Hand-over after the visit to the competition kit maker

The customer sells technical teaching kits through dealers. They want an autonomous model race car: four wheels, battery driven, finding its way round a marked indoor track by camera. Student teams build it, program it and crash it. They expect 1,000 a year at a middle price. Dealers will stock spares, so few different ones, please, and repairs with ordinary hand tools.

What the class rules and the customer fix:
- Controller: S32K144 evaluation board, 110 x 56 mm, 5 V, Arduino R3 header pattern. It must come off without dismantling the car.
- Camera: 128-pixel line-scan type. Teams set its aim by hand, at the floor anywhere from 200 to 600 mm ahead of the car.
- Wheel mounting: 12 mm hexagon and M4 nut, so that dealers' other wheels fit.
- Supply: 7.4 V nominal.

What it must do:
- Stay within 300 mm long, 210 mm wide and 300 mm high, at any steering lock.
- Weigh no more than 1.1 kg ready to run.
- Keep 10 mm clear of the floor, and cross a 12 degree ramp with a sharp crest.
- Pull away at 3 m/s² on the flat, and climb that ramp without overloading the drive.
- Follow a bend of 450 mm centreline radius, and steer from lock to lock in 0.25 s.
- Run 45 minutes of mixed practice at an average of 15 W.
- Survive a head-on run into a foam barrier at 2 m/s.
- Take a fresh battery without tools.
- Have one switch within reach that cuts the drive.

Use is indoors and dry, at room temperature.

The customer assembles and tests in house and has a small machine shop. They buy from the usual subcontractors for castings, sheet metal, plastics, machining, rubber, printing, springs, finishing and circuit boards, and from hobby and electronics wholesalers.

**Design reasoning**

**What the track asks of the drive**

I budget 930 g, so the car weighs 9.1 N. On the 12 degree ramp it needs 9.1 × sin 12° = 1.9 N, plus about 0.3 N of rolling drag: 2.2 N. Pulling away at 3 m/s² takes 0.93 × 3 + 0.3 = 3.1 N, but only for moments.

A 380-size brushed motor gives 10 mN m continuously and 25 mN m at 6 A. Through 4:1 at 90% that is 0.036 N m at a wheel, and 0.09 at peak. On a 65 mm tyre one motor pushes 1.1 N, or 2.8 N at peak. One motor with a differential would climb the ramp only on overload. Two motors, one for each rear wheel, give 2.2 N and 5.5 N, and need no differential.

The ratio is boxed in. At 3:1 the continuous push falls to 1.7 N. At 5:1 with a 17-tooth pinion of module 0.6, the 85-tooth gear has a tip radius of 26.1 mm and hangs 6.4 mm above the floor. The 68-tooth gear of 4:1 has a 21 mm radius and clears by 11.5 mm. The price is a car geared for about 10 m/s on a track whose bends allow perhaps 2, so the motors work well below their best speed.

**A flat plate, with battery and boards on edge**

A moulded tub would be stiff, but it is one big tool, and every change costs tool work. I take a flat plate, 12 mm above the floor, with everything screwed on from below. It is 3 mm phenolic laminate, routed. Aluminium of the same size would add about 100 g, and would lie bare under open circuit boards. With the whole weight at mid-wheelbase the plate sees 9.1 × 182 / 4 = 414 N mm. At the slots nearest the middle, 72 mm net, that is at most 3.9 MPa.

The battery is a 7.4 V, 2.5 Ah pack of 114 x 46 x 22.5 mm. Laid flat it takes 23.5 mm more length. On edge its middle rises 12 mm, which lifts the whole car's centre of mass by only 12 × 130 / 930 = 1.7 mm. It goes on edge.

The boards stand across the car behind each other: driver, system board, adapter, controller. The controller faces the camera mast with 8 mm between them, and the adapter's pins are 6 mm long, so it pulls off forwards.

The wheelbase comes to 182 mm. The nose ends 226 mm ahead of the rear axle. That puts it 11.5 mm ahead of the front tyres (about 1 mm at full lock) and 14.5 mm ahead of the servo, so it meets a barrier first. It still clears a ramp of 16 degrees.

**Steering quickly without slack**

A standard servo turns at 270 degrees a second. With 25 degrees each way it needs 50 / 270 = 0.19 s. A 20 mm horn on the same steering arms would have to swing about 51 degrees each way, and take 0.38 s. Shortening the arms to match would restore the speed, but 0.1 mm of play in a ball joint then moves the wheel 0.3 degrees instead of 0.2. So the horn is 37 mm and the arms are 32 mm. The servo stands upright in a portal, with the horn hanging down behind it.

The arms lean inward by 4 mm. At full lock the inner wheel turns 31 degrees and the outer one 25, which puts the turning centre about 345 mm from the car's middle line. The kingpins stand 8 mm ahead of the front axles, so the wheels trail and straighten themselves.

Scrubbing both front tyres on the spot takes about 4.6 N × 0.8 × 21 mm = 0.08 N m at the kingpins, or 0.09 at the horn. The servo is good for 0.5 continuously. At its 1.5 N m peak a 3 mm stainless tie rod sees most at full lock, where its lever on the horn is down to about 24 mm: 1.5 / 0.024 = 63 N, or 13 MPa in its M3 thread. I left out a servo saver because its spring would soften the steering. A hard blow on one wheel therefore goes straight into the servo's gears. A 2 m/s crash on one wheel alone, 186 N at 19 mm from the kingpin, would put about 4 N m on the horn, so a saver that yields only above the steering loads must be added.

**Pieces and how they are made**

At 1,000 cars a year, brackets, knuckles, supports, servo frame, horn, cradle, mast socket, clamp and camera bracket are moulded in PA6-GF30, with main walls of 4 mm in the motor brackets and knuckle supports. Each moulding that stands on the plate has two 2.95 mm pegs to place it and two M3 inserts to hold it. One knuckle and one support serve both sides. The two motor brackets are handed, so they are two spares.

With the rims, spur gears and tyres this makes 13 mould tools, the largest commitment in the design. Machining the brackets would save tools, but costs labour on every car.

Moulded holes aren't true enough for bearings. Each motor bracket has its bearing bore and motor pilot bored in one set-up, which fixes the 25.5 mm gear centres, so nobody has to set the mesh. The pinion is hobbed brass and the spur gear moulded acetal, a pair that runs dry.

All four axles are 5 mm stainless, each in two flanged 5 x 9 x 3 mm bearings. A 2 mm cross pin drives the 12 mm hexagon. The wheel nut clamps rim and hexagon against that pin, and so can't pinch the bearings.

The camera sits on an 8 mm aluminium tube. I take a 2 m/s crash as a stop within 10 mm, or 200 m/s². A 20 g camera head at the top of the tube then pulls 4 N about 210 mm above the socket: 840 N mm. With the tube's own mass it is 1,110 N mm, or 32 MPa in the tube. Two like clamp halves grip the tube. The rear screw locks the height and the front one the tilt.

**Power and leads**

Two motors at their 6 A limit, the servo and the logic come to 15 A. A small toggle switch is rated at 5 A, so it only turns on transistors that carry the current. Each motor has a resettable fuse that holds 3.3 A, which also cuts off a blocked one. The servo gets its own 6 V converter; controller and camera share 5 V.

The battery leads lie between cradle and driver board, and their plug sits in a clip on the cradle. Servo lead and camera cable run up the mast under tape, with slack for the camera's movement.

**Building and mending it**

Rear drives and front knuckles are built on the bench, then pegged and screwed to the plate. Servo, linkage, mast and cradle follow, then the board stack as one unit, the camera, the wheels, and last the battery. To change a motor, its bracket comes off by two screws, and then wheel, spur gear and pinion come off the bracket.

**Check against the brief**

- Size: met. Length 259 mm of 300; width 166 mm straight and about 186 mm of 210 at full lock; height 245 mm of 300, or about 270 mm with the camera at the mast's top, provided that its cable's loop is tucked down; a clip for that isn't in the model yet.
- Mass: met on the estimate of 930 g, of 1.1 kg; to be weighed.
- Floor clearance: met, 11.5 mm under the spur gears for 10. Ramp: met at 12 degrees; a sharp crest touches at about 15 degrees.
- Pull-away: the motors give 5.5 N for 3.1 N. Grip is to be tested, as the rear tyres need a friction coefficient of about 0.6.
- Climbing: to be tested. The motors' continuous 2.2 N only just equals the need, so a car above its mass budget would overload them. Gears of 15 and 70 teeth fit the same centres, with a slimmer hub on the pinion, and would give 2.6 N; settle this before the gear's tool is ordered.
- Bend: met, 345 mm for 450. Lock to lock: met, 0.19 s of 0.25 at the servo's rated speed, about 0.20 s against the scrub.
- Running time: met. 45 minutes at 15 W is 11.3 Wh of 18.5. Driven hard at 6.5 A, the pack lasts only 23 minutes.
- Barrier: to be tested. The nose meets a square hit first, but bending at the plate's 46 mm waist must be worked out; a hit on one wheel is the weak case, and needs the servo saver.
- Battery without tools: met, it snaps in and a thumb frees it.
- Camera aim: met, 14 to 32 degrees down at the present height. Whether the clamps hold through a crash is to be tested.
- Switch: met, its lever stands 13 mm out from the right edge of the driver board.
- Controller: it unplugs as asked. Its header positions must be checked on a real board before the adapter is ordered.
- Wheel mounting: met at the hexagon and nut, but another wheel needs a similar offset to clear the front knuckles, so the dealers' range must be checked. 7.4 V supply: met.
- Spares and hand tools: met, apart from the handed motor brackets; the customer must say whether two will do.
- Price: not costed; pieces and tools must be, before release.

There is no suspension. On an uneven joint one wheel goes light until the plate twists. The customer must give the joints' height, and the twist be worked out for it.

design.py (build123d, millimetres) builds the pieces and their assembly, and ends with product, the parts list, where each made piece names the folder of its shop programs. Its other words: bodies: what moves as one, the first standing still; joins: how the copies of a body hold; joints: a tree, each at 0 in the pose drawn; holds_by: the pair that keeps a setting, or hand, or load; loops: pins that close a linkage; couples: gears, screws, belts and cables; rolls: how it runs on the floor; cables: drawn only; order: each copy with the way it comes from, and how far; show: about six seconds of the product at work; comes_out: pulls right out; along: threaded on before the wire is fixed; in_place: wound, tied or threaded where it sits; yearly: how many are made in a year; spec: the ratings, loads, sizes and flows of such a product; turn: leaves its place by turning; drives: what moves each axis. Part 1 of 3:

FILE: design.py
"""Autonomous model race car: two rear motors, servo steering, a stack of boards and a line-scan camera on a mast.
x is forward, y to the car's left, z up; the origin lies on the floor under the rear axle."""
import math

from build123d import *


# General
WHEELBASE = 182
HALF_WIDTH = 83
SIDES = (-1, 1)  # right, left
DRAFT = 0.5
WALL = 4  # loaded walls of glass-filled nylon
FLANGE = 4.3  # feet that take an insert
ROOT_R = 1  # inside corners of loaded mouldings
M3_CLEAR = 3.4
INSERT_D, INSERT_L = 4, 4
PEG_D, PEG_L, PEG_HOLE_D = 2.95, 2.4, 3.1  # two pegs place each moulding on the plate

# Wheels
TYRE_D, TYRE_W, TYRE_WALL, TYRE_SHOULDER = 65, 26, 2.3, 3.5
AXLE_Z = TYRE_D / 2
WHEEL_Y = HALF_WIDTH - TYRE_W  # inner face
GROOVE_W, GROOVE_DEPTH = 0.8, 0.6
RING_GROOVES = (1.2, 7.5)  # from the middle of the tread
CROSS_GROOVES, CROSS_GROOVE_ANGLE = 14, 55
RIM_D, RIM_SEAT_D, RIM_BORE, RIM_LIP = 51.5, 48.8, 45.6, 1.4
SPOKES, SPOKE_TIP_W, SPOKE_ROOT_W = 10, 4.6, 2.8
HUB_D, HUB_BACK, HUB_FRONT, NUT_SEAT, NUT_RECESS_D = 16.4, 9.5, 19.5, 17, 10.4
HEX_AF, HEX_L, HEX_Y = 12, 5, 66  # 12 mm hexagon of 1/10 model car wheels
HEX_SLOT_W, HEX_SLOT_DEPTH = 2.1, 2
FOAM_D, FOAM_BORE, FOAM_W = 60, 49, 18

# Axles
AXLE_BORE, AXLE_D = 5, 4.99
BEARING_D, BEARING_W, BEARING_FLANGE_D, BEARING_FLANGE_T = 9, 3, 10.2, 0.6  # MF95 flanged ball bearing
SEAT_D, BORING_STOCK = BEARING_D - 0.05, 0.2  # one bore through takes both bearings, with a press fit in nylon
AXLE_SHOULDER_Y, AXLE_END_Y = 70.5, 80.5
THREAD_D, THREAD_PITCH, RELIEF_D, RELIEF_W = 4, 0.7, 3, 1.6
PIN_D, PIN_L, PIN_HOLE_D = 2, 12, 2.02  # ISO 2338 m6; it slides in, and the rim shuts it in
PIN_Y = HEX_Y + HEX_SLOT_DEPTH - PIN_D / 2
CLIP_T, CLIP_GROOVE_W, CLIP_LAND = 0.6, 0.65, 1.2  # DIN 6799
AXLE_GROOVE_D, KINGPIN_GROOVE_D = 3.2, 2.3
AXLE_FLAT, AXLE_FLAT_Y = 2, 49  # from the axis, from the middle of the car
REAR_SEAT_Y, FRONT_SEAT_Y = (28, 46), (52, 64.4)  # the faces that the bearings' flanges sit on
END_PLAY, SHIM_T, CHAMFER = 0.4, 0.5, 0.3
SPACER_D, SPACER_BORE = 7, 5.1

# Chassis plate
PLATE_Z, PLATE_T = 12, 3
DECK = PLATE_Z + PLATE_T
PLATE_EDGE = [(-22, 39, 6), (28, 39, 8), (41, 69.5, 15), (137, 63.5, 20), (147, 45, 10), (152, 30, 12), (172, 20.5, 5),  # x, y, corner radius
              (176, 44.5, 6), (226, 44.5, 14)]  # the nose is as wide as the tyres' lock allows, and clears a ramp of 16 degrees
STRAP_SLOTS, STRAP_SLOT_W = [(82.5, 27, 44), (99, 24, 54), (133, 10, 43)], 2.6  # x, from y, to y
COUNTERSINK_D = 6.72  # ISO 10642 M3

# Rear drive
MODULE, PINION_TEETH, SPUR_TEETH, BACKLASH = 0.6, 17, 68, 0.08
RATIO = SPUR_TEETH / PINION_TEETH
CENTRES, MOTOR_ANGLE = MODULE * (PINION_TEETH + SPUR_TEETH) / 2, 8
MOTOR_X, MOTOR_Z = CENTRES * math.cos(math.radians(MOTOR_ANGLE)), AXLE_Z + CENTRES * math.sin(math.radians(MOTOR_ANGLE))
MOTOR_D, MOTOR_L, MOTOR_BOSS_D, MOTOR_HOLES, MOTOR_SHAFT_D, MOTOR_SHAFT_L, MOTOR_FLAT = 27.7, 38, 9.95, 17, 2.3, 13, 0.85  # 380 can
MOTOR_PILOT_D = 10  # it centres the motor's boss, and so fixes the mesh
MOTOR_TAG = 9  # terminals, from the axis
MOTOR_CLOCK = {-1: 0, 1: 55}  # the left motor is turned, so that the two motors' terminals don't face each other
ARMATURE_D, ARMATURE_L = 17.6, 19
BRACKET_Y = 42  # inner face
BRACKET_FOOT_Y, BRACKET_FOOT_X, BRACKET_BOSS_D = 22, (-17, 19), 14.8
BRACKET_SCREWS, BRACKET_PEGS = ([(x, y) for x in (-11, 13)] for y in (32.5, 25.5))
LOBE_X, LOBE_Z, LOBE_R = 43, 50.5, 10
TOWER_W, TOWER_Z, TOWER_R = 24, 74, 5
TOWER_WINDOW, TOWER_SLOT, TOWER_SLOT_X = (8.6, 51, 69.5), (2.6, 53, 66.5), 7.6  # width, from z, to z
GEAR_Y, SPUR_W, SPUR_WEB, SPUR_RIM_D, SPUR_HUB_D, SPUR_END_Y = 50, 4.5, 2, 35.6, 8.6, 57
SPUR_HOLES, SPUR_HOLE_D, SPUR_HOLE_CIRCLE, SPUR_GATE_R = 6, 7, 22.5, 5.2
PINION_W, PINION_HUB_D, PINION_HUB_L, PINION_BORE, GRUB_AT = 5, 8.4, 4.5, 2.36, 2.25
PINION_TIP_D = MODULE * (PINION_TEETH + 2)
SPACER_L = HEX_Y - END_PLAY - SPUR_END_Y

# Steering
TRAIL, KINGPIN_Y = 8, 51
KINGPIN_X = WHEELBASE + TRAIL
KINGPIN_BORE, KINGPIN_D = 3.1, 3  # bright bar in drilled nylon
KNUCKLE_H, KNUCKLE_BOSS_D, KNUCKLE_BARREL_D, KNUCKLE_BACK, KNUCKLE_PLAY = 20, 7, 14, -2, 0.15
ARM_L, ARM_IN, ARM_ROOT, ARM_EYE_D = 32, 4, 6, 8  # at full lock the inner wheel turns 31 degrees and the outer one 25
LUG_Z = KNUCKLE_H / 2 + KNUCKLE_PLAY
KINGPIN_GRIP = LUG_Z + WALL + 0.15  # from the middle to a clip
SUPPORT_W, SUPPORT_WEB, SUPPORT_FOOT, SUPPORT_SCREWS, SUPPORT_PEGS = 9, -6.5, -36, (-31.5, -17.5), (-24.5, -10.5)  # from the kingpin
SUPPORT_RIB_T, SUPPORT_RIB_END, SUPPORT_BOSS_D, SUPPORT_HOLE_L = 3, -28.5, 7.4, 5.8
LEAD_IN = 0.5  # on the knuckle, its fork, the horn's spline and the camera's clamp
SERVO_X, SERVO_Z = 188, 70.5  # seat of the ears, output axis
SERVO_W, SERVO_L, SERVO_OFFSET, SERVO_TOP, SERVO_BASE, SERVO_EAR = 20, 40.5, 10.25, -9.5, 23.5, 2.5  # standard servo
SERVO_HOLES = [(y, z - SERVO_OFFSET) for z in (-24, 24) for y in (-5, 5)]  # standard servo, 48 x 10
GROMMET_W, GROMMET_H = 4.4, 3.5
LEAD_ROOM = 2.6  # over the grommet: the servo's lead lies there as the servo goes through its frame
SPLINE_TEETH, SPLINE_D, SPLINE_ROOT_D, SPLINE_L = 25, 5.9, 5.4, 3.7  # 25T servo spline
FRAME_W, FRAME_T, FRAME_TOP, FRAME_CORNER, FRAME_FOOT = 28, 10, 89, 5, 20
FRAME_PILOT, FRAME_PILOT_L = 2.3, 6.5
FRAME_SCREWS, FRAME_PEGS = ([(x, 8 * s) for s in SIDES] for x in (15, 5))
HORN_X, HORN_T, HORN_D, HORN_R, HORN_BALL_Y, HORN_HUB_D, HORN_HUB_L, HORN_RECESS = 168, 3.5, 19, 37, 5, 10.5, 6.8, 1.2
STEER = 25
BALL_D, BALL_NECK_D, BALL_SEAT, BALL_TOP = 6.8, 4.2, 4.3, 3.2
ROD_END_L, ROD_END_THREAD = 14, 7.5
ROD_D, ROD_PITCH, ROD_THREAD_L, ROD_IN = 3, 0.5, 8, 6
HORN_BALL = (HORN_X - BALL_SEAT, HORN_BALL_Y, SERVO_Z - HORN_R)
ARM_BALL = (KINGPIN_X - ARM_L, KINGPIN_Y - ARM_IN, AXLE_Z - WALL / 2 - BALL_SEAT)
ROD_L = round(math.dist(HORN_BALL, ARM_BALL) - 2 * (ROD_END_L - ROD_IN))

# Battery
BATTERY_X, BATTERY_Z, BATTERY_L, BATTERY_H, BATTERY_T, BATTERY_CAP = 56, 50, 114, 46, 22.5, 10
CAP_RIM, CAP_RECESS = 5.5, 1
CRADLE_H, CRADLE_WALL, CRADLE_BACK_L, CRADLE_END_X, CRADLE_PLAY = 27, 2.4, 76, -4, 0.4
CRADLE_BACK_X = 0.2 - BATTERY_T / 2  # the foot of the back wall; its draft leaves the battery room
CRADLE_RIBS, CRADLE_RIB_H, CRADLE_SCREW_Y, CRADLE_PEG_Y = (-36, -12, 12, 36), 18.5, 24, 17
CHEEK_L, CHEEK_H = 56, 36.5  # they grip the battery at its centre of mass
PAD_T, PAD_SQUEEZE, PAD_L, PAD_H = 3, 1, 54, 12
PAD_Z = CHEEK_H - PAD_H / 2 - 0.5
CATCH, CATCH_W, CATCH_H = 0.75, 4.4, 6  # a barb in each end wall snaps into the cap's recess; a thumb on the wall frees it
CATCH_Z = BATTERY_Z - BATTERY_H / 2 + CAP_RIM + 0.55 - DECK
PLUG_W, PLUG_T = 15.6, 8  # XT60
PLUG_AT = (112, -135, 9)
# For a run the battery's leads lie between cradle and driver board, and the plug lies on its edge in a clip at the cradle's left end
PLUG_CLIP_Y, PLUG_CLIP_W, PLUG_RIB_T, PLUG_SEAT, PLUG_SEAT_L = 51, 17, 2, 13.5, 6  # two ribs carry the plug above the board's foot
PLUG_FINGER_T, PLUG_FINGER_H, PLUG_FINGER_ROOT, PLUG_ROOM = 2, 30, 4, 0.5  # a finger on the ribs' low ends presses it to the front wall
PLUG_BEAD_W, PLUG_BEAD_Z, PLUG_GRIP = 7, 25, 0.5  # only the finger's bead touches the plug

# Boards; places on a board are across the car and upward from its middle
BOARD_T, PITCH, SOCKET_H, POST = 1.6, 2.54, 8.5, 0.64
CONTACT_GRIP = 0.02  # a socket's contacts are this much closer than their pin
BOARD_W, BOARD_H, BOARD_Z, BOARD_HOLE_D = 76, 62, 47.5, 3.2
BOARD_HOLES = [(x, y) for y in (-26, 26) for x in (-33, 33)]
ADAPTER_W, ADAPTER_BOTTOM, ADAPTER_TOP = 86, -30.5, 52.5
SHORT_GAP, LONG_GAP, CONTROLLER_GAP = 11, 16, 17
DRIVER_X = 82.5
SYSTEM_X = DRIVER_X + BOARD_T + SHORT_GAP
ADAPTER_X = SYSTEM_X + BOARD_T + LONG_GAP
CONTROLLER_X = ADAPTER_X + BOARD_T + CONTROLLER_GAP
CONTROLLER_W, CONTROLLER_H, CONTROLLER_Y = 110, 56, 19.5
DRIVER_COLUMNS, SYSTEM_COLUMNS = 8, 15
DRIVER_HEADER_AT, SYSTEM_HEADER_AT, BREAKOUT_AT = (0, 17), (-7, 26), (21, 27)
# The controller has six double sockets. The outer rows of J1 to J4 are the Arduino UNO R3 pattern, whose uneven step keys it; J5 and J6 stay empty
R3_ROWS, R3_STEP, R3_FIRST = 48.26, 4.06, -30.5  # between the outer rows, from D7 to D8, the power socket's first pin
R3_SOCKETS = {"J3": (0, 1, 8), "J4": (9 * PITCH, 1, 8), "J1": (7 * PITCH, -1, 8),  # first pin, upper or lower edge, columns
              "J2": (-2 * PITCH - R3_STEP, -1, 10), "J5": (18 * PITCH, 1, 10), "J6": (16 * PITCH, -1, 10)}
CONTROLLER_SOCKETS = {name: ((R3_FIRST + start + (columns - 1) * PITCH / 2, CONTROLLER_Y + edge * (R3_ROWS - PITCH) / 2), columns)
                      for name, (start, edge, columns) in R3_SOCKETS.items()}
ADAPTER_HEADERS = {name: CONTROLLER_SOCKETS[name] for name in ("J3", "J4", "J1", "J2")}
SWITCH_AT, TERMINAL_AT, MOTOR_SOCKET_AT, SERVO_SOCKET_AT = (-32, 11.5), (-33.5, -5.5), (27.5, -16), (-33, 3)
LEAD_L, HEADER_HOLE_D = BOARD_T + 1.2, 1
SWITCH_LEADS, SWITCH_HOLE_D = [(3.2, 4.7 * k) for k in (1, 0, -1)], 1.85
TERMINAL_LEADS, TERMINAL_HOLE_D = [(0, 2.5 * s) for s in SIDES], 1.3
MOTOR_LEADS, MOTOR_HOLE_D, MOTOR_POST = [(0, 1.98 * s) for s in SIDES], 1.7, 1.14  # JST VH
FOOT_L, FOOT_W, FOOT_H, FOOT_CHAMFER, FOOT_SCREW_X, FOOT_SCREW_Y = 17, 10.5, 12, 2, -5.5, 5.5
FOOT_Y, FOOT_HOLE_Z = BOARD_HOLES[1][0], BOARD_Z + BOARD_HOLES[0][1] - DECK

# Mast and camera
MAST_X, MAST_D, MAST_WALL = 145, 8, 1
MAST_L = 230
MAST_SOCKET_D, MAST_SOCKET_H, MAST_SOCKET_SCREW, MAST_SOCKET_W, MAST_SOCKET_PEG = 12.6, 15.5, 11, 10, 8.5
PINCH_Y, PINCH_Z, PINCH_W, PINCH_SLIT = 8.7, 11, 7.8, 2
TAPE_Z = (105, 141)
CLAMP_Z, CLAMP_H, CLAMP_SCREW, CLAMP_SADDLE_D, TONGUE_T = 157.3, 7.5, 9.25, 13.4, 3
CLAMP_Y, CLAMP_GAP, CLAMP_POCKET, CLAMP_TAIL = TONGUE_T / 2 + WALL, 0.5, 2.4, 0.6
TILT = 30
PIVOT_X = MAST_X + CLAMP_SCREW
BAR_BACK, BAR_FRONT, BAR_H = 4.5, 7.7, 6.5  # ahead of the pivot; nothing stands behind the bar, so that tools reach the tilt screw and its nut
CAMERA_INSERT_D, CAMERA_INSERT_L = 3, 3
CAMERA_W, CAMERA_H, CAMERA_T, CAMERA_UP = 30, 22, 1, 8
CAMERA_HOLE_D, HOLDER_PILOT = 2.4, 1.7
CAMERA_HOLES, HOLDER_HOLES = [(-12, -CAMERA_UP), (12, -CAMERA_UP)], [(-10, 0), (10, 0)]  # M12 lens holder, 20 mm
RIBBON_SOCKET_AT, RIBBON_SOCKET = (0, 7.5), (12.2, 5.3, 1.9)
HOLDER_H, LENS_IN, LENS_OUT, LENS_RING_H = 11, 5, 11.3, 2.5

PLATE_SCREWS = [(x, s * y) for s in SIDES for x, y in BRACKET_SCREWS] + [(KINGPIN_X, s * (KINGPIN_Y + y)) for s in SIDES for y in SUPPORT_SCREWS] \
    + [(SERVO_X + x, y) for x, y in FRAME_SCREWS] + [(MAST_X + s * MAST_SOCKET_SCREW, 0) for s in SIDES] + [(BATTERY_X, s * CRADLE_SCREW_Y) for s in SIDES]
PLATE_PEGS = [(x, s * y) for s in SIDES for x, y in BRACKET_PEGS] + [(KINGPIN_X, s * (KINGPIN_Y + y)) for s in SIDES for y in SUPPORT_PEGS] \
    + [(SERVO_X + x, y) for x, y in FRAME_PEGS] + [(MAST_X, s * MAST_SOCKET_PEG) for s in SIDES] + [(BATTERY_X, s * CRADLE_PEG_Y) for s in SIDES]
FOOT_SCREWS = [(DRIVER_X + FOOT_SCREW_X, s * FOOT_Y + k * FOOT_SCREW_Y) for s in SIDES for k in SIDES]

ON_BASE = (Align.CENTER, Align.CENTER, Align.MIN)
UNDER = (Align.CENTER, Align.CENTER, Align.MAX)


# Sketches

def outline(corners, plane=Plane.XY):
    """A polygon of (u, v) or (u, v, corner radius)."""
    points = [c[:2] for c in corners]
    clockwise = sum(a[0] * b[1] - a[1] * b[0] for a, b in zip(points, points[1:] + points[:1])) < 0
    with BuildSketch(plane) as sketch:
        Polygon(*(points[::-1] if clockwise else points), align=None)
        for u, v, radius in (c for c in corners if len(c) == 3):
            fillet(sketch.vertices().sort_by_distance((u, v, 0))[0], radius)
    return sketch.sketch


def patch(u0, u1, v0, v1, plane=Plane.XY, radius=0):
    return outline([(u, v, radius) if radius else (u, v) for u, v in ((u0, v0), (u1, v0), (u1, v1), (u0, v1))], plane)


def section(corners):
    """Half of a round piece, as (radius, z)."""
    return outline(corners, Plane.XZ)


def polar(radius, degrees):
    return radius * math.cos(math.radians(degrees)), radius * math.sin(math.radians(degrees))


def drafted(length):
    return length * math.tan(math.radians(DRAFT))


def hexagon(across_flats, plane=Plane.XY):
    with BuildSketch(plane) as sketch:
        RegularPolygon(across_flats / 2, 6, major_radius=False)
    return sketch.sketch


def gear_outline(teeth, plane):
    """Involute teeth of 20 degrees, one on the u axis."""
    pitch = MODULE * teeth / 2
    base, tip, root = pitch * math.cos(math.radians(20)), pitch + MODULE, pitch - 1.25 * MODULE

    def involute(r):
        return math.sqrt(max(r / base, 1) ** 2 - 1) - math.acos(min(base / r, 1))

    def half(r):
        return math.degrees((math.pi * MODULE / 2 - BACKLASH) / (2 * pitch) + involute(pitch) - involute(r))

    foot = max(base, root)
    with BuildSketch(plane) as sketch:
        with BuildLine():
            for a in (k * 360 / teeth for k in range(teeth)):
                for s in SIDES:
                    ThreePointArc(*[polar(r, a + s * half(r)) for r in (foot, pitch, tip)])
                    if foot > root:
                        Line(polar(root, a + s * half(root)), polar(foot, a + s * half(foot)))
                ThreePointArc(*[polar(tip, a + k * half(tip)) for k in (-1, 0, 1)])
                ThreePointArc(polar(root, a + half(root)), polar(root, a + 180 / teeth), polar(root, a + 360 / teeth - half(root)))
        make_face()
    return sketch.sketch


def spline_outline(plane):
    return outline([polar((SPLINE_ROOT_D if k % 2 else SPLINE_D) / 2, k * 180 / SPLINE_TEETH) for k in range(2 * SPLINE_TEETH)], plane)


# Features that several mouldings share

def peg():
    """It hangs under z = 0."""
    with BuildPart() as feature:
        revolve(solid_section([(PEG_D / 2 - 0.4, -PEG_L), (PEG_D / 2 - 0.02, 0.6 - PEG_L), (PEG_D / 2, 0)]), Axis.Z)
    return feature.part


def insert_hole(depth, d=INSERT_D):
    """Its mouth is at z = 0."""
    with BuildPart() as feature:
        revolve(solid_section([(d / 2 + CHAMFER, 0), (d / 2, CHAMFER), (d / 2, depth)]), Axis.Z)
    return feature.part


def bore_profile(d, start, end, stock=0):
    """(radius, z) of a bore with a lead-in at both mouths. With stock it is the cored hole, which narrows toward its end."""
    mouth, wide = d / 2 + CHAMFER, d / 2 - stock
    narrow = wide - drafted(end - start) * bool(stock)
    return [(mouth, start), (wide, start + mouth - wide), (narrow, end - mouth + narrow), (mouth, end)]


def through_bore(d, start, end, stock=0):
    with BuildPart() as feature:
        revolve(solid_section(bore_profile(d, start, end, stock)), Axis.Z)
    return feature.part


# Chassis

def plate_outline():
    return outline([(x, -y, r) for x, y, r in PLATE_EDGE] + PLATE_EDGE[::-1])


def make_chassis_plate():
    with BuildPart() as plate:
        extrude(plate_outline(), PLATE_T)
        with BuildSketch():
            for x, y0, y1 in STRAP_SLOTS:
                with Locations(*[(x, s * (y0 + y1) / 2) for s in SIDES]):
                    SlotOverall(y1 - y0, STRAP_SLOT_W, rotation=90)
        extrude(amount=PLATE_T, mode=Mode.SUBTRACT)
        with Locations(*[Pos(x, y) * Rot(180, 0, 0) for x, y in PLATE_SCREWS + FOOT_SCREWS]):
            CounterSinkHole(M3_CLEAR / 2, COUNTERSINK_D / 2, counter_sink_angle=90)
        with Locations(*PLATE_PEGS):
            Hole(PEG_HOLE_D / 2)
    return plate.part


def catch_window(side):
    """The room under a barb, through which the mould reaches it."""
    tip, wall = BATTERY_L / 2 - CATCH, BATTERY_L / 2 + CRADLE_PLAY
    with BuildPart() as window:
        loft([patch(-CATCH_W / 2 - more, CATCH_W / 2 + more, side * (tip - more), side * (wall + 0.3 + more / 5), Plane.XY.offset(z)) for z, more in ((0, 1), (CATCH_Z, 0))])
    return window.part


def cradle_front():
    """The foot of the front wall, on the battery's side."""
    return BATTERY_T / 2 + PAD_T - PAD_SQUEEZE - drafted(PAD_Z)


def plug_clip_faces():
    """The crest of the bead, and the foot of its finger."""
    plug = cradle_front() + CRADLE_WALL + PLUG_T
    return plug - PLUG_GRIP - drafted(PLUG_BEAD_Z), plug + PLUG_ROOM - 2 * drafted(PLUG_SEAT)


def bead_window():
    """The room under the plug clip's bead, through which the mould reaches it."""
    (crest, finger), half = plug_clip_faces(), PLUG_BEAD_W / 2
    with BuildPart() as window:
        loft([patch(crest - more, finger + drafted(PLUG_BEAD_Z) + 0.05 + more / 6, PLUG_CLIP_Y - half - more, PLUG_CLIP_Y + half + more, Plane.XY.offset(z))
              for z, more in ((0, 1.5), (PLUG_BEAD_Z, 0))])
    return window.part


def make_battery_cradle():
    back, front, end = CRADLE_BACK_X, cradle_front(), BATTERY_L / 2 + CRADLE_PLAY
    with BuildPart() as cradle:
        outer_x, outer_y = front + CRADLE_WALL, end + CRADLE_WALL
        extrude(outline([(CRADLE_END_X, -outer_y), (outer_x, -outer_y), (outer_x, outer_y), (CRADLE_END_X, outer_y),
                         (CRADLE_END_X, end), (front, end), (front, -end), (CRADLE_END_X, -end)]), CRADLE_H, taper=DRAFT)
        extrude(patch(back - CRADLE_WALL, back, -CRADLE_BACK_L / 2, CRADLE_BACK_L / 2), CRADLE_H, taper=DRAFT)
        for s in SIDES:
            tip, root = s * (BATTERY_L / 2 - CATCH), s * (end + 0.5)
            extrude(outline([(tip, CATCH_Z), (tip + s * 0.02, CATCH_Z + 1), (root, CATCH_Z + CATCH_H), (root, CATCH_Z)], Plane.YZ), CATCH_W / 2, both=True)
            add(catch_window(s), mode=Mode.SUBTRACT)
        # The plug's clip
        (crest, finger), (near, far) = plug_clip_faces(), (PLUG_CLIP_Y + s * PLUG_CLIP_W / 2 for s in SIDES)
        extrude(patch(finger, finger + PLUG_FINGER_T, near, far), PLUG_FINGER_H, taper=DRAFT)
        for y in (near, far - PLUG_RIB_T):
            extrude(patch(outer_x - 1, outer_x + PLUG_SEAT_L, y, y + PLUG_RIB_T), PLUG_SEAT, taper=DRAFT)
            extrude(patch(outer_x - 1, finger + 1, y, y + PLUG_RIB_T), PLUG_FINGER_ROOT, taper=DRAFT)
        bead = [(crest, PLUG_BEAD_Z), (crest + 0.02, PLUG_BEAD_Z + 1), (finger + 0.5, PLUG_FINGER_H), (finger + 0.5, PLUG_BEAD_Z)]
        extrude(outline(bead, Plane.XZ.offset(-PLUG_CLIP_Y)), PLUG_BEAD_W / 2, both=True)
        add(bead_window(), mode=Mode.SUBTRACT)
        for x in (back - CRADLE_WALL, front):
            extrude(patch(x, x + CRADLE_WALL, -CHEEK_L / 2, CHEEK_L / 2), CHEEK_H, taper=DRAFT)
        for y in CRADLE_RIBS:
            extrude(patch(back - 1, front + 1, y - 0.8, y + 0.8), CRADLE_RIB_H, taper=DRAFT)
        with Locations((0, 0, BATTERY_Z - DECK - (BATTERY_H - BATTERY_T) / 2)):
            Cylinder(BATTERY_T / 2, BATTERY_L - 2, rotation=(90, 0, 0), mode=Mode.SUBTRACT)
        extrude(patch(back - 1, front + 1, CRADLE_RIBS[0], CRADLE_RIBS[-1]), CRADLE_WALL)
        with Locations(*[(0, s * CRADLE_SCREW_Y) for s in SIDES]):
            Cone(INSERT_D + 0.2, INSERT_D, FLANGE, align=ON_BASE)
            add(insert_hole(FLANGE), mode=Mode.SUBTRACT)
        with Locations(*[(0, s * CRADLE_PEG_Y) for s in SIDES]):
            add(peg())
    return cradle.part


def make_battery_pad():
    with BuildPart() as pad:
        extrude(patch(-PAD_L / 2, PAD_L / 2, -PAD_H / 2, PAD_H / 2, radius=1), PAD_T)
    return pad.part


def make_board_foot():
    with BuildPart() as foot:
        extrude(outline(foot_corners(), Plane.XZ), FOOT_L / 2, both=True)
        with Locations(*[(FOOT_SCREW_X, s * FOOT_SCREW_Y) for s in SIDES]):
            Hole(1.5)
        with Locations(Plane.YZ * Pos(0, FOOT_HOLE_Z)):
            Hole(1.5)
    return foot.part


def foot_corners():
    return [(0, 0), (0, FOOT_H), (FOOT_CHAMFER - FOOT_W, FOOT_H), (-FOOT_W, FOOT_H - FOOT_CHAMFER), (-FOOT_W, 0)]


# Wheels: z points outward from the inner face

def rim_face():
    """The dished front of the spokes, from the hub to the lip."""
    return [(HUB_D / 2, HUB_FRONT), (17, TYRE_W - 1.8), (RIM_BORE / 2, TYRE_W - 0.5)]


def make_rim():
    lip, seat, bore, hub = RIM_D / 2, RIM_SEAT_D / 2, RIM_BORE / 2, HUB_D / 2
    root, crown, tip = rim_face()
    with BuildPart() as rim:
        revolve(section([(hub - 1, HUB_FRONT), root, (*crown, 15), tip, (bore + 0.6, TYRE_W - 0.5), (bore + 0.6, TYRE_W - 4), (17, TYRE_W - 5.5), (hub - 1, HUB_BACK + 4)]), Axis.Z)
        with BuildSketch(Plane.XY.offset(TYRE_W)) as spokes:
            with PolarLocations(0, SPOKES, start_angle=90):
                Polygon((hub - 2, -SPOKE_ROOT_W / 2), (seat, -SPOKE_TIP_W / 2), (seat, SPOKE_TIP_W / 2), (hub - 2, SPOKE_ROOT_W / 2), align=None)
        extrude(spokes.sketch, -TYRE_W, taper=2 * DRAFT, mode=Mode.INTERSECT)
        revolve(section([(bore + drafted(TYRE_W) + 0.05, 0), (lip, 0), (lip, RIM_LIP - 0.3), (seat, RIM_LIP), (seat, TYRE_W - RIM_LIP), (lip, TYRE_W - RIM_LIP + 0.3),
                         (lip, TYRE_W), (bore + 0.9, TYRE_W), tip]), Axis.Z)
        revolve(section([(THREAD_D / 2 + 0.1, HUB_BACK), (hub - 0.15, HUB_BACK), root, (NUT_RECESS_D / 2 + 0.2, HUB_FRONT),
                         (NUT_RECESS_D / 2, NUT_SEAT), (THREAD_D / 2 + 0.1, NUT_SEAT)]), Axis.Z)
        extrude(hexagon(HEX_AF + 0.2, Plane.XY.offset(HUB_BACK)), HEX_Y + HEX_L - WHEEL_Y - HUB_BACK, taper=DRAFT, mode=Mode.SUBTRACT)
    return rim.part


def tyre_section():
    tread, lip, seat = TYRE_D / 2, RIM_D / 2, RIM_SEAT_D / 2
    half = [(tread - TYRE_WALL, TYRE_WALL, 1.5), (lip + 1.2, TYRE_WALL), (lip + 0.4, RIM_LIP + TYRE_WALL), (seat, RIM_LIP + TYRE_WALL), (seat, RIM_LIP),
            (lip, RIM_LIP - 0.3), (lip, 0.4), (lip + 2, 0), (tread, 0, TYRE_SHOULDER)]
    return section(half + [(c[0], TYRE_W - c[1], *c[2:]) for c in half[::-1]])


def make_tyre():
    tread, inner, outer = TYRE_D / 2, *RING_GROOVES
    with BuildPart() as grooves:
        for s in SIDES:
            with Locations((0, 0, TYRE_W / 2 + s * (inner + outer) / 2)), PolarLocations(tread, CROSS_GROOVES, start_angle=90 * s / CROSS_GROOVES):
                Box(4, GROOVE_W, (outer - inner) / math.cos(math.radians(CROSS_GROOVE_ANGLE)), rotation=(s * CROSS_GROOVE_ANGLE, 0, 0))
            with Locations(*[(0, 0, TYRE_W / 2 + s * z) for z in RING_GROOVES]):
                Cylinder(tread + 1, GROOVE_W)
            with Locations((0, 0, TYRE_W / 2 + s * (outer + 1.5))), PolarLocations(tread, CROSS_GROOVES, start_angle=90 * s / CROSS_GROOVES):
                Box(4, GROOVE_W, 3)
        Cylinder(tread - GROOVE_DEPTH, TYRE_W, align=ON_BASE, mode=Mode.SUBTRACT)
    with BuildPart() as tyre:
        revolve(tyre_section(), Axis.Z)
        add(grooves.part, mode=Mode.SUBTRACT)
    return tyre.part


def make_tube(outside, bore, length):
    with BuildPart() as tube:
        Cylinder(outside / 2, length, align=ON_BASE)
        Hole(bore / 2)
    return tube.part


def make_tyre_insert():
    return make_tube(FOAM_D, FOAM_BORE, FOAM_W)


def make_hex_hub():
    with BuildPart() as hub:
        extrude(hexagon(HEX_AF), HEX_L)
        Hole(AXLE_BORE / 2)
        Box(2 * HEX_AF, HEX_SLOT_W, HEX_SLOT_DEPTH, align=ON_BASE, mode=Mode.SUBTRACT)
    return hub.part


def axle_profile(seat_y):
    """(radius, z) from the clip's end to the threaded end; z is the distance from the middle of the car."""
    bearing_y = seat_y[0] - BEARING_FLANGE_T
    r, groove, start = AXLE_D / 2, bearing_y - CLIP_GROOVE_W, bearing_y - CLIP_GROOVE_W - CLIP_LAND
    return [(r - CHAMFER, start), (r, start + CHAMFER), (r, groove), (AXLE_GROOVE_D / 2, groove), (AXLE_GROOVE_D / 2, bearing_y), (r, bearing_y),
            (r, AXLE_SHOULDER_Y - CHAMFER), (r - CHAMFER, AXLE_SHOULDER_Y), (RELIEF_D / 2, AXLE_SHOULDER_Y), (RELIEF_D / 2, AXLE_SHOULDER_Y + RELIEF_W),
            (THREAD_D / 2, AXLE_SHOULDER_Y + RELIEF_W), (THREAD_D / 2, AXLE_END_Y - 0.5), (THREAD_D / 2 - 0.5, AXLE_END_Y)]


def solid_section(profile):
    return section([(0, profile[0][1]), *profile, (0, profile[-1][1])])


def make_axle(seat_y, flat_from=None):
    with BuildPart() as axle:
        revolve(solid_section(axle_profile(seat_y)), Axis.Z)
        if flat_from:
            extrude(patch(AXLE_FLAT, AXLE_D, -AXLE_D, AXLE_D, Plane.XY.offset(flat_from)), AXLE_SHOULDER_Y - flat_from, mode=Mode.SUBTRACT)
        with Locations(Plane.YZ * Pos(0, PIN_Y)):
            Hole(PIN_HOLE_D / 2)
    return axle.part


def make_rear_axle():
    return make_axle(REAR_SEAT_Y, AXLE_FLAT_Y)


def make_front_axle():
    return make_axle(FRONT_SEAT_Y)


def make_axle_spacer():
    return make_tube(SPACER_D, SPACER_BORE, SPACER_L)


# Rear drive

def make_left_motor_bracket(stock=0, clock=MOTOR_CLOCK[1]):
    outer, inner = Plane.XZ.offset(-BRACKET_Y - WALL), Plane.XZ.offset(-BRACKET_Y)
    (back, front), tower, below = BRACKET_FOOT_X, TOWER_W / 2, DECK - 2
    with BuildPart() as bracket:
        extrude(outline([(back, below), (LOBE_X - 10, below), (LOBE_X, DECK + 10, 8), (LOBE_X, LOBE_Z, LOBE_R), (tower, LOBE_Z, 2), (tower, TOWER_Z, TOWER_R),
                         (-tower, TOWER_Z, TOWER_R), (-tower, AXLE_Z, 10), (back, DECK + 8, 5)], outer), WALL, taper=DRAFT)
        extrude(patch(back + 0.5, front, below, DECK + FLANGE, inner), BRACKET_Y - BRACKET_FOOT_Y, taper=DRAFT)
        fillet(bracket.edges().sort_by_distance((0, BRACKET_Y, DECK + FLANGE))[0], ROOT_R)
        extrude(patch(-1.1, 1.1, DECK + 1, AXLE_Z - 6, inner), BRACKET_Y - REAR_SEAT_Y[0] - 1, taper=DRAFT)
        with Locations(inner * Pos(0, AXLE_Z)):
            Cone(BRACKET_BOSS_D / 2, BRACKET_BOSS_D / 2 - 0.2, BRACKET_Y - REAR_SEAT_Y[0], align=ON_BASE)
        split(bisect_by=Plane.XY.offset(DECK))
        with Locations(outward(0, 1, 0)):
            add(through_bore(SEAT_D, *REAR_SEAT_Y, stock), mode=Mode.SUBTRACT)
        with Locations(outward(MOTOR_X, 1, 0, MOTOR_Z)):
            add(through_bore(MOTOR_PILOT_D, BRACKET_Y, BRACKET_Y + WALL, stock), mode=Mode.SUBTRACT)
        # Windows: the encoder mount and the motor's screws
        with BuildSketch(inner) as windows:
            for x, (width, z0, z1) in ((0, TOWER_WINDOW), (-TOWER_SLOT_X, TOWER_SLOT), (TOWER_SLOT_X, TOWER_SLOT)):
                with Locations((x, (z0 + z1) / 2)):
                    SlotOverall(z1 - z0, width, rotation=90)
            with Locations((MOTOR_X, MOTOR_Z)), PolarLocations(MOTOR_HOLES / 2, 2, start_angle=90 - clock):
                Circle(1.5)
        extrude(windows.sketch, -WALL, taper=2 * DRAFT, mode=Mode.SUBTRACT)
        with Locations(*[(x, y, DECK) for x, y in BRACKET_SCREWS]):
            add(insert_hole(FLANGE), mode=Mode.SUBTRACT)
        with Locations(*[(x, y, DECK) for x, y in BRACKET_PEGS]):
            add(peg())
    return bracket.part


def make_right_motor_bracket(stock=0):
    with BuildPart() as bracket:
        add(mirror(make_left_motor_bracket(stock, MOTOR_CLOCK[-1]), Plane.XZ, mode=Mode.PRIVATE))
    return bracket.part


def make_spur_gear():
    """z is the distance from the middle of the car."""
    start, hub, web = REAR_SEAT_Y[1] + BEARING_FLANGE_T, SPUR_HUB_D / 2, (SPUR_W - SPUR_WEB) / 2
    with BuildPart() as gear:
        extrude(gear_outline(SPUR_TEETH, Plane.XY.offset(GEAR_Y)), SPUR_W)
        for face, floor in ((GEAR_Y, GEAR_Y + web), (GEAR_Y + SPUR_W, GEAR_Y + SPUR_W - web)):
            revolve(solid_section([(SPUR_RIM_D / 2, face), (SPUR_RIM_D / 2, floor, ROOT_R)]), Axis.Z, mode=Mode.SUBTRACT)
        revolve(solid_section([(3.2, start), (3.2, start + 0.5), (hub - 0.2, start + 1.2), (hub, GEAR_Y + web), (hub, SPUR_END_Y - 3), (hub - 0.1, SPUR_END_Y)]), Axis.Z)
        with Locations((*polar(SPUR_GATE_R, 180 / SPUR_HOLES), SPUR_END_Y)):  # the gate's pad, clear of the spacer
            Cone(1.6, 1.5, SPUR_END_Y - GEAR_Y - SPUR_W / 2, align=UNDER)
        with PolarLocations(SPUR_HOLE_CIRCLE / 2, SPUR_HOLES):
            Cylinder(SPUR_HOLE_D / 2, SPUR_END_Y, align=ON_BASE, mode=Mode.SUBTRACT)
        with BuildSketch(Plane.XY.offset(GEAR_Y)):
            Circle(AXLE_BORE / 2 + 0.02)
            with Locations((AXLE_FLAT + 0.03, 0)):
                Rectangle(1, AXLE_BORE, align=(Align.MIN, Align.CENTER), mode=Mode.SUBTRACT)
        extrude(amount=SPUR_END_Y - GEAR_Y, mode=Mode.SUBTRACT)
        with Locations((0, 0, start)):
            Cone(AXLE_BORE / 2 + 0.08, AXLE_BORE / 2 + 0.02, GEAR_Y - start, align=ON_BASE, mode=Mode.SUBTRACT)
    return gear.part


def make_pinion():
    with BuildPart() as pinion:
        Cylinder(PINION_HUB_D / 2, PINION_HUB_L, align=ON_BASE)
        extrude(gear_outline(PINION_TEETH, Plane.XY.offset(PINION_HUB_L)), PINION_W)
        Hole(PINION_BORE / 2)
        with Locations(Plane.YZ * Pos(0, GRUB_AT)):
            Cylinder(1.5, PINION_HUB_D, align=ON_BASE, mode=Mode.SUBTRACT)
    return pinion.part


def make_motor():
    """The face is at z = 0, the can below it."""
    r = MOTOR_D / 2
    with BuildPart() as motor:
        revolve(solid_section([(4, -MOTOR_L - 2), (4.5, -MOTOR_L), (r, -MOTOR_L, 0.6), (r, 0, 1.2), (MOTOR_BOSS_D / 2, 0), (MOTOR_BOSS_D / 2, 2.5, 0.4)]), Axis.Z)
        with BuildPart(mode=Mode.SUBTRACT):
            with Locations((0, 0, 7 - MOTOR_L)):
                Box(13, 2 * MOTOR_D, 2.5)
                Cylinder(r - 1.5, 3, mode=Mode.SUBTRACT)
        with Locations(*[(s * MOTOR_TAG, 0, -MOTOR_L) for s in SIDES]):
            Box(2.8, 2.5, 3, align=UNDER)
        with Locations((0, 0, 2.5)):
            Cylinder(MOTOR_SHAFT_D / 2 + 0.02, MOTOR_L + 2, align=UNDER, mode=Mode.SUBTRACT)
        with Locations((0, 0, -6)):
            Cylinder(ARMATURE_D / 2 + 0.4, ARMATURE_L + 2, align=UNDER, mode=Mode.SUBTRACT)
        with Locations(*[(0, s * MOTOR_HOLES / 2) for s in SIDES]):
            Cylinder(1.25, 5, align=UNDER, mode=Mode.SUBTRACT)
    return motor.part


def make_motor_rotor():
    with BuildPart() as rotor:
        with Locations((0, 0, MOTOR_SHAFT_L)):
            Cylinder(MOTOR_SHAFT_D / 2, MOTOR_SHAFT_L + MOTOR_L - 0.6, align=UNDER)
        with Locations((0, 0, -7)):
            Cylinder(ARMATURE_D / 2, ARMATURE_L, align=UNDER)
        extrude(patch(MOTOR_FLAT, 2, -2, 2, Plane.XY.offset(3)), MOTOR_SHAFT_L, mode=Mode.SUBTRACT)
    return rotor.part


# Steering

def make_knuckle(stock=0):
    """The origin is on the kingpin at axle height; y points outward. Turned over, it serves the other side. With stock it is the moulding."""
    inner, outer = (y - KINGPIN_Y for y in FRONT_SEAT_Y)
    barrel, boss, recess = KNUCKLE_BARREL_D / 2, KNUCKLE_BOSS_D / 2, BEARING_FLANGE_D / 2 + 0.2
    with BuildPart() as knuckle:
        revolve(patch(-TRAIL, barrel - TRAIL, KNUCKLE_BACK, outer), Axis((-TRAIL, 0, 0), (0, 1, 0)))
        top = [(boss - 0.2, KNUCKLE_H / 2 - LEAD_IN), (boss - 0.2 - LEAD_IN, KNUCKLE_H / 2)]
        revolve(solid_section([(r, -z) for r, z in top[::-1]] + [(boss, 0)] + top), Axis.Z)
        with BuildSketch():
            Polygon((-ARM_L, -ARM_IN - ARM_EYE_D / 2 + 0.5), (-TRAIL - barrel - 1, KNUCKLE_BACK + 0.2), (-TRAIL, KNUCKLE_BACK + 0.2), (-TRAIL, ARM_ROOT), (-TRAIL - barrel, ARM_ROOT),
                    (-ARM_L - 1.5, -ARM_IN + ARM_EYE_D / 2 - 0.8), align=None)
            with Locations((-ARM_L, -ARM_IN)):
                Circle(ARM_EYE_D / 2)
                Circle(1.6, mode=Mode.SUBTRACT)
        extrude(amount=WALL / 2, both=True)
        with Locations(outward(-TRAIL, 1, 0, 0)):
            add(through_bore(SEAT_D, inner, outer, stock), mode=Mode.SUBTRACT)
        with Locations(outward(-TRAIL, 1, inner, 0)):  # room for the inner bearing's flange and the clip
            Cone(recess + 0.1, recess, inner - KNUCKLE_BACK + 2, align=UNDER, mode=Mode.SUBTRACT)
        if not stock:
            Hole(KINGPIN_BORE / 2)
    return knuckle.part


def make_knuckle_support(drilled=True):
    """The origin is on the floor under the kingpin; y points outward."""
    low, high, web, tip = AXLE_Z - LUG_Z, AXLE_Z + LUG_Z, SUPPORT_WEB, SUPPORT_W / 2
    ramp, flare = tip - 1.5, 2.5 * LEAD_IN
    with BuildPart() as support:
        extrude(outline([(SUPPORT_FOOT, DECK - 2), (web, DECK - 2), (web, low - WALL, 0.8), (tip + 1, low - WALL), (tip + 1, low - flare), (ramp, low), (web, low, 1),
                         (web, high, 1), (ramp, high), (tip + 1, high + flare), (tip + 1, high + WALL), (web - WALL, high + WALL, 4), (web - WALL, DECK + FLANGE, 1.5),
                         (SUPPORT_FOOT, DECK + FLANGE)], Plane.YZ), tip, both=True, taper=DRAFT)
        with BuildSketch(Plane.XY.offset(DECK)):
            with Locations((0, (SUPPORT_FOOT + tip) / 2)):
                RectangleRounded(SUPPORT_W, tip - SUPPORT_FOOT - 0.4, tip - 0.5)
        extrude(amount=TYRE_D, mode=Mode.INTERSECT)
        extrude(outline([(SUPPORT_RIB_END, DECK + 1), (web - 1, DECK + 1), (web - 1, high), (web - WALL, high), (SUPPORT_RIB_END, DECK + FLANGE)], Plane.YZ), SUPPORT_RIB_T / 2, both=True, taper=DRAFT)
        with Locations((0, SUPPORT_SCREWS[1], DECK + 1)):
            Cone(SUPPORT_BOSS_D / 2, SUPPORT_BOSS_D / 2 - 0.2, SUPPORT_HOLE_L + 1, align=ON_BASE)
        if drilled:
            with Locations((0, 0, AXLE_Z)):
                Hole(KINGPIN_BORE / 2)
        with Locations(*[(0, y, DECK) for y in SUPPORT_SCREWS]):
            add(insert_hole(SUPPORT_HOLE_L), mode=Mode.SUBTRACT)
        with Locations(*[(0, y, DECK) for y in SUPPORT_PEGS]):
            add(peg())
    return support.part


def kingpin_profile():
    r, groove, end = KINGPIN_D / 2, KINGPIN_GROOVE_D / 2, KINGPIN_GRIP + CLIP_GROOVE_W + CLIP_LAND
    upper = [(r, KINGPIN_GRIP), (groove, KINGPIN_GRIP), (groove, KINGPIN_GRIP + CLIP_GROOVE_W), (r, KINGPIN_GRIP + CLIP_GROOVE_W), (r, end - CHAMFER), (r - CHAMFER, end)]
    return [(radius, -z) for radius, z in upper[::-1]] + upper


def make_kingpin():
    with BuildPart() as kingpin:
        revolve(solid_section(kingpin_profile()), Axis.Z)
    return kingpin.part


def tie_rod_profile():
    r, end = ROD_D / 2, ROD_L / 2
    return [(r - 0.4, -end), (r, 0.4 - end), (r, end - 0.4), (r - 0.4, end)]


def make_tie_rod():
    with BuildPart() as rod:
        revolve(solid_section(tie_rod_profile()), Axis.Z)
    return rod.part


def make_rod_end():
    """The eye's axis is z; the shank points along x."""
    with BuildPart() as end:
        Cylinder(4.7, 3)
        extrude(patch(0, 8, -2.2, 2.2), 1.5, both=True)
        revolve(outline([(5.5, 0), (5.5, 1.4), (8, 2.75), (ROD_END_L, 2.75), (ROD_END_L, ROD_D / 2), (ROD_END_L - ROD_END_THREAD, ROD_D / 2), (ROD_END_L - ROD_END_THREAD, 0)]), Axis.X)
        with Locations(Plane.YZ.offset(ROD_END_L)):
            Hole(ROD_D / 2, ROD_END_THREAD)
        Sphere(BALL_D / 2 + 0.03, rotation=(0, 0, 90), mode=Mode.SUBTRACT)
    return end.part


def make_rod_end_ball():
    """The longer neck, below, sits on the horn or the arm."""
    with BuildPart() as ball:
        Sphere(BALL_D / 2)
        with Locations((0, 0, -BALL_SEAT)):
            Cylinder(BALL_NECK_D / 2, BALL_SEAT + BALL_TOP, align=ON_BASE)
            Cylinder(2.75, 0.8, align=ON_BASE)
        Hole(1.52)
    return ball.part


def make_servo_frame():
    """The origin is on the floor under the face that the servo's ears sit on."""
    half, front, middle = FRAME_W / 2, Plane.YZ.offset(FRAME_T), SERVO_Z - SERVO_OFFSET
    window, sill, head = SERVO_W / 2 + 0.3, middle - SERVO_L / 2 - 0.3, middle + SERVO_L / 2 + 0.3
    with BuildPart() as frame:
        extrude(outline([(-half, DECK - 2), (half, DECK - 2), (half, FRAME_TOP - FRAME_CORNER, 3), (half - FRAME_CORNER, FRAME_TOP, 3),
                         (FRAME_CORNER - half, FRAME_TOP, 3), (-half, FRAME_TOP - FRAME_CORNER, 3)], Plane.YZ), FRAME_T, taper=DRAFT)
        extrude(patch(0.5 - half, half - 0.5, DECK - 1, DECK + FLANGE, front), FRAME_FOOT - FRAME_T, taper=DRAFT)
        split(bisect_by=Plane.XY.offset(DECK))
        extrude(patch(-window, window, sill, head, front, ROOT_R), -FRAME_T, taper=DRAFT, mode=Mode.SUBTRACT)
        extrude(patch(-window, window, DECK + FLANGE + 0.1, sill - 7, front, 2), -FRAME_T, taper=DRAFT, mode=Mode.SUBTRACT)
        for z in sorted({SERVO_Z + z for _, z in SERVO_HOLES}):  # pockets keep the walls even
            for y0, y1 in [(-10.5, -8), (8, 10.5)] + [(-2, 2)] * (z < middle):
                extrude(patch(y0, y1, z - 1.7, z + 1.5, front, 0.6), 2.5 - FRAME_T, taper=DRAFT, mode=Mode.SUBTRACT)
        extrude(patch(-GROMMET_W / 2 - 0.4, GROMMET_W / 2 + 0.4, head - 1, head + GROMMET_H + LEAD_ROOM - 0.3, front), -FRAME_T, taper=DRAFT, mode=Mode.SUBTRACT)
        with Locations(*[Plane.YZ * Pos(y, SERVO_Z + z) for y, z in SERVO_HOLES]):
            Hole(FRAME_PILOT / 2)
            with Locations((0, 0, FRAME_PILOT_L)):
                Cone(1.55, 1.6, FRAME_T - FRAME_PILOT_L, align=ON_BASE, mode=Mode.SUBTRACT)
        with Locations(*[(x, y, DECK) for x, y in FRAME_SCREWS]):
            add(insert_hole(FLANGE), mode=Mode.SUBTRACT)
        with Locations(*[(x, y, DECK) for x, y in FRAME_PEGS]):
            add(peg())
    return frame.part


def make_servo():
    """The origin is on the output's axis, in the seat of the ears; the output points to -x."""
    half, top, bottom = SERVO_W / 2, SERVO_L / 2 - SERVO_OFFSET, -SERVO_L / 2 - SERVO_OFFSET
    with BuildPart() as servo:
        extrude(patch(-half, half, bottom, top, Plane.YZ.offset(SERVO_TOP), 1.2), SERVO_BASE - SERVO_TOP)
        chamfer(servo.edges().group_by(Axis.X)[0] + servo.edges().group_by(Axis.X)[-1], 0.7)
        for x in (-SERVO_EAR - 1.5, SERVO_BASE - 9.5):  # seams of the three-part case
            extrude(patch(-half - 1, half + 1, bottom - 1, top + 1, Plane.YZ.offset(x)), 0.3, mode=Mode.SUBTRACT)
            extrude(patch(0.3 - half, half - 0.3, bottom + 0.3, top - 0.3, Plane.YZ.offset(x), 1), 0.3)
        extrude(patch(1 - half, half - 1, bottom - 7, top + 7, Plane.YZ, 1.5), -SERVO_EAR)
        extrude(patch(2 - half, half - 2, bottom + 8, 0, Plane.YZ.offset(SERVO_TOP), 2), -1.2)
        with Locations(Plane.YZ.offset(SERVO_TOP)):
            Cone(6, 6.8, 3, align=UNDER)
        with Locations((SERVO_BASE - 4.5, 0, top)):  # grommet
            Box(4, GROMMET_W, GROMMET_H, align=ON_BASE)
        with Locations(*[Plane.YZ * Pos(y, z) for y, z in SERVO_HOLES]):
            Cylinder(1.75, SERVO_EAR, align=UNDER, mode=Mode.SUBTRACT)
        with Locations(*[Plane.YZ.offset(SERVO_BASE) * Pos(s * (half - 2.6), z) for s in SIDES for z in (bottom + 2.6, top - 2.6)]):  # case screws
            Cylinder(1.6, 1, align=UNDER, mode=Mode.SUBTRACT)
        with Locations(Plane.YZ.offset(SERVO_TOP - 3)):
            Cylinder(3.03, 10.1, align=ON_BASE, mode=Mode.SUBTRACT)
    return servo.part


def make_servo_output():
    tip = HORN_X + HORN_HUB_L - SPLINE_L - SERVO_X
    with BuildPart() as output:
        extrude(spline_outline(Plane.YZ.offset(tip)), SPLINE_L + 0.4)
        with Locations(Plane.YZ.offset(tip + SPLINE_L + 0.4)):
            Cylinder(3, SERVO_TOP + 7 - (tip + SPLINE_L + 0.4), align=ON_BASE)
        with Locations(Plane.YZ.offset(tip)):
            Cylinder(1.5, 8, align=ON_BASE, mode=Mode.SUBTRACT)
    return output.part


def make_servo_horn():
    """The origin is on the servo's axis, in the rear face."""
    r, end = HORN_D / 2, HORN_BALL_Y + 4
    with BuildPart() as horn:
        side = [(r, r + 0.01, r - 0.5), (r, -4, 20), (4.5, 9 - HORN_R, 6), (end, 4 - HORN_R, 3), (end, -4 - HORN_R, 3.5)]
        extrude(outline(side + [(-y, z, radius) for y, z, radius in side[::-1]], Plane.YZ), HORN_T, taper=2 * DRAFT)
        with Locations(Plane.YZ):
            Cone(HORN_HUB_D / 2, HORN_HUB_D / 2 - 0.15, HORN_HUB_L, align=ON_BASE)
            Cylinder(3.7, HORN_RECESS, align=ON_BASE, mode=Mode.SUBTRACT)
            with Locations((0, 0), (0, -12), (-HORN_BALL_Y, -HORN_R), (HORN_BALL_Y, -HORN_R)):
                Hole(1.6)
        extrude(spline_outline(Plane.YZ.offset(HORN_HUB_L)), -SPLINE_L, mode=Mode.SUBTRACT)
        with Locations(Plane.YZ.offset(HORN_HUB_L)):
            Cone(SPLINE_ROOT_D / 2 - 0.1, SPLINE_ROOT_D / 2 + LEAD_IN, LEAD_IN + 0.1, align=UNDER, mode=Mode.SUBTRACT)
    return horn.part


# Mast and camera

def make_mast():
    return make_tube(MAST_D, MAST_D - 2 * MAST_WALL, MAST_L)

def make_mast_socket(reamed=True):
    with BuildPart() as socket:
        with BuildSketch():
            SlotOverall(2 * MAST_SOCKET_SCREW + MAST_SOCKET_W, MAST_SOCKET_W)
        extrude(amount=FLANGE, taper=2 * DRAFT)
        extrude(patch(-PEG_D, PEG_D, -MAST_SOCKET_PEG - PEG_D, 0, radius=2), FLANGE, taper=2 * DRAFT)
        Cone(MAST_SOCKET_D / 2, MAST_SOCKET_D / 2 - 0.2, MAST_SOCKET_H, align=ON_BASE)
        extrude(patch(-PINCH_W / 2, PINCH_W / 2, 0, PINCH_Y + 4), MAST_SOCKET_H, taper=DRAFT)
        with Locations((0, 0, MAST_SOCKET_H)):
            Cone(MAST_D / 2 - 0.5, MAST_D / 2 + 0.5, 1, align=UNDER, mode=Mode.SUBTRACT)
        if reamed:
            Hole(MAST_D / 2)
        extrude(patch(-PINCH_SLIT / 2, PINCH_SLIT / 2, 0, PINCH_Y + 5, Plane.XY.offset(MAST_SOCKET_H)), 2 - MAST_SOCKET_H, taper=DRAFT, mode=Mode.SUBTRACT)
        with Locations(Plane.YZ * Pos(PINCH_Y, PINCH_Z)):
            Hole(1.6)
        with Locations(*[(s * MAST_SOCKET_SCREW, 0) for s in SIDES]):
            add(insert_hole(FLANGE), mode=Mode.SUBTRACT)
        with Locations(*[(0, s * MAST_SOCKET_PEG) for s in SIDES]):
            add(peg())
    return socket.part


def clamp_bore():
    r, end = MAST_D / 2, CLAMP_H / 2
    with BuildPart() as bore:
        revolve(solid_section([(r + LEAD_IN, -end), (r, LEAD_IN - end), (r, end - LEAD_IN), (r + LEAD_IN, end)]), Axis.Z)
    return bore.part


def make_clamp_half():
    """The origin is on the mast's axis. The front ear holds the camera's tongue; the pocket of the rear one takes a nut, or the screw's head."""
    face = Plane.XZ.offset(TONGUE_T / 2)
    with BuildPart() as half:
        with BuildSketch(face), Locations((-CLAMP_TAIL / 2, 0)):
            SlotOverall(2 * CLAMP_SCREW + CLAMP_H + CLAMP_TAIL, CLAMP_H)
        extrude(amount=CLAMP_SADDLE_D / 2, taper=2 * DRAFT)
        with BuildSketch():
            Rectangle(4 * CLAMP_SCREW, 2 * CLAMP_Y)
            Circle(CLAMP_SADDLE_D / 2)
        extrude(amount=CLAMP_H, both=True, mode=Mode.INTERSECT)
        add(clamp_bore(), mode=Mode.SUBTRACT)
        with Locations(face * Pos(-CLAMP_SCREW, 0)):
            Cylinder(3.3, (TONGUE_T - CLAMP_GAP) / 2, align=UNDER)
        extrude(hexagon(5.6, Plane.XZ.offset(CLAMP_Y).shift_origin((-CLAMP_SCREW, -CLAMP_Y, 0))), -CLAMP_POCKET, mode=Mode.SUBTRACT)
        with Locations(*[face * Pos(s * CLAMP_SCREW, 0) for s in SIDES]):
            Hole(1.6)
    return half.part


def make_camera_bracket():
    """The origin is on the tilt axis; x is the camera's line of sight."""
    with BuildPart() as bracket:
        extrude(patch(BAR_BACK, BAR_FRONT + 1, -BAR_H / 2, BAR_H / 2, Plane.XZ), CAMERA_W / 2, both=True, taper=DRAFT)
        split(bisect_by=Plane.YZ.offset(BAR_FRONT), keep=Keep.BOTTOM)
        with BuildSketch(Plane.XZ):
            Circle(CLAMP_H / 2)
            Rectangle(BAR_BACK + 1, BAR_H - 0.6, align=(Align.MIN, Align.CENTER))
            Circle(1.6, mode=Mode.SUBTRACT)
        extrude(amount=TONGUE_T / 2, both=True)
        with Locations(*[facing((BAR_FRONT, y, 0), (-1, 0, 0)) for y, _ in CAMERA_HOLES]):
            add(insert_hole(BAR_FRONT - BAR_BACK, CAMERA_INSERT_D), mode=Mode.SUBTRACT)
    return bracket.part


def make_lens_holder():
    with BuildPart() as holder:
        with BuildSketch():
            RectangleRounded(15, 15, 1)
        extrude(amount=3.6)
        with BuildSketch():
            SlotOverall(24.6, 4.6)
        extrude(amount=6)
        Cylinder(6.9, HOLDER_H, align=ON_BASE)
        with Locations((0, 0, 3.6)), PolarLocations(6.9, 12, start_angle=15):
            Box(0.8, 1.2, HOLDER_H - 4.4, align=ON_BASE)
        Hole(6)
        Box(12.6, 12.6, 2.6, align=ON_BASE, mode=Mode.SUBTRACT)
        with Locations(*HOLDER_HOLES):
            Hole(HOLDER_PILOT / 2)
    return holder.part


def make_lens():
    """z = 0 at the holder's mouth."""
    with BuildPart() as lens:
        revolve(solid_section([(6, -LENS_IN), (6, LENS_OUT - 6), (5.6, LENS_OUT - 6), (5.6, LENS_OUT - 5), (6.8, LENS_OUT - 4.6), (6.8, LENS_OUT, 0.5), (5.6, LENS_OUT), (3.5, LENS_OUT - 1.5)]), Axis.Z)
    return lens.part


def make_lens_ring():
    with BuildPart() as ring:
        Cylinder(7.3, LENS_RING_H, align=ON_BASE)
        with PolarLocations(7.3, 18):
            Box(0.6, 0.8, LENS_RING_H, align=ON_BASE, mode=Mode.SUBTRACT)
        Hole(6)
    return ring.part


def make_mast_tape():
    """Tape wound round the mast and its two leads; z is the height above the floor."""
    low, high = TAPE_Z
    rows = [(low, 2.2), (low + 18, 2.2), (high - 8, 4), (high, 4)]  # z, how far it stands out in front
    with BuildPart() as tape:
        for z, bulge in rows:
            with BuildSketch(Plane.XY.offset(z)), Locations(((bulge - 2) / 2, 0)):
                SlotOverall(MAST_D + 2 + bulge + 0.4, MAST_D + 0.6)
        loft(ruled=True)
        with BuildSketch(Plane.XY.offset(low)):
            Circle(MAST_D / 2)
            Rectangle(5.1, 5.2, align=(Align.MAX, Align.CENTER))
            Rectangle(5.5, 4, align=(Align.MIN, Align.CENTER))
        extrude(amount=high - low, mode=Mode.SUBTRACT)
    return tape.part


# Boards and what stands on them: z points forward, out of the board

def header_leads(columns):
    return [((k - (columns - 1) / 2) * PITCH, s * PITCH / 2) for k in range(columns) for s in SIDES]


def header_holes(at, columns):
    return at, header_leads(columns), HEADER_HOLE_D


def make_board(half_width, bottom, top, thickness, holes, hole_d, parts=()):
    """parts: the place, the leads and their hole's size."""
    with BuildPart() as board:
        extrude(patch(-half_width, half_width, bottom, top, radius=1), thickness)
        with Locations(*holes):
            Hole(hole_d / 2)
        for at, leads, d in parts:
            with Locations(at), Locations(*leads):
                Hole(d / 2)
    return board.part


def make_driver_board():
    parts = [header_holes(DRIVER_HEADER_AT, DRIVER_COLUMNS), (SWITCH_AT, SWITCH_LEADS, SWITCH_HOLE_D), (TERMINAL_AT, TERMINAL_LEADS, TERMINAL_HOLE_D),
             *[((s * MOTOR_SOCKET_AT[0], MOTOR_SOCKET_AT[1]), MOTOR_LEADS, MOTOR_HOLE_D) for s in SIDES]]
    return make_board(BOARD_W / 2, -BOARD_H / 2, BOARD_H / 2, BOARD_T, BOARD_HOLES, BOARD_HOLE_D, parts)


def make_system_board():
    parts = [header_holes(DRIVER_HEADER_AT, DRIVER_COLUMNS), header_holes(SYSTEM_HEADER_AT, SYSTEM_COLUMNS)]
    return make_board(BOARD_W / 2, -BOARD_H / 2, BOARD_H / 2, BOARD_T, BOARD_HOLES, BOARD_HOLE_D, parts)


def make_adapter_board():
    parts = [header_holes(SYSTEM_HEADER_AT, SYSTEM_COLUMNS), *[header_holes(at, columns) for at, columns in ADAPTER_HEADERS.values()]]
    return make_board(ADAPTER_W / 2, ADAPTER_BOTTOM, ADAPTER_TOP, BOARD_T, BOARD_HOLES, BOARD_HOLE_D, parts)


def make_camera_board():
    return make_board(CAMERA_W / 2, -CAMERA_H / 2, CAMERA_H / 2, CAMERA_T, CAMERA_HOLES + HOLDER_HOLES, CAMERA_HOLE_D)
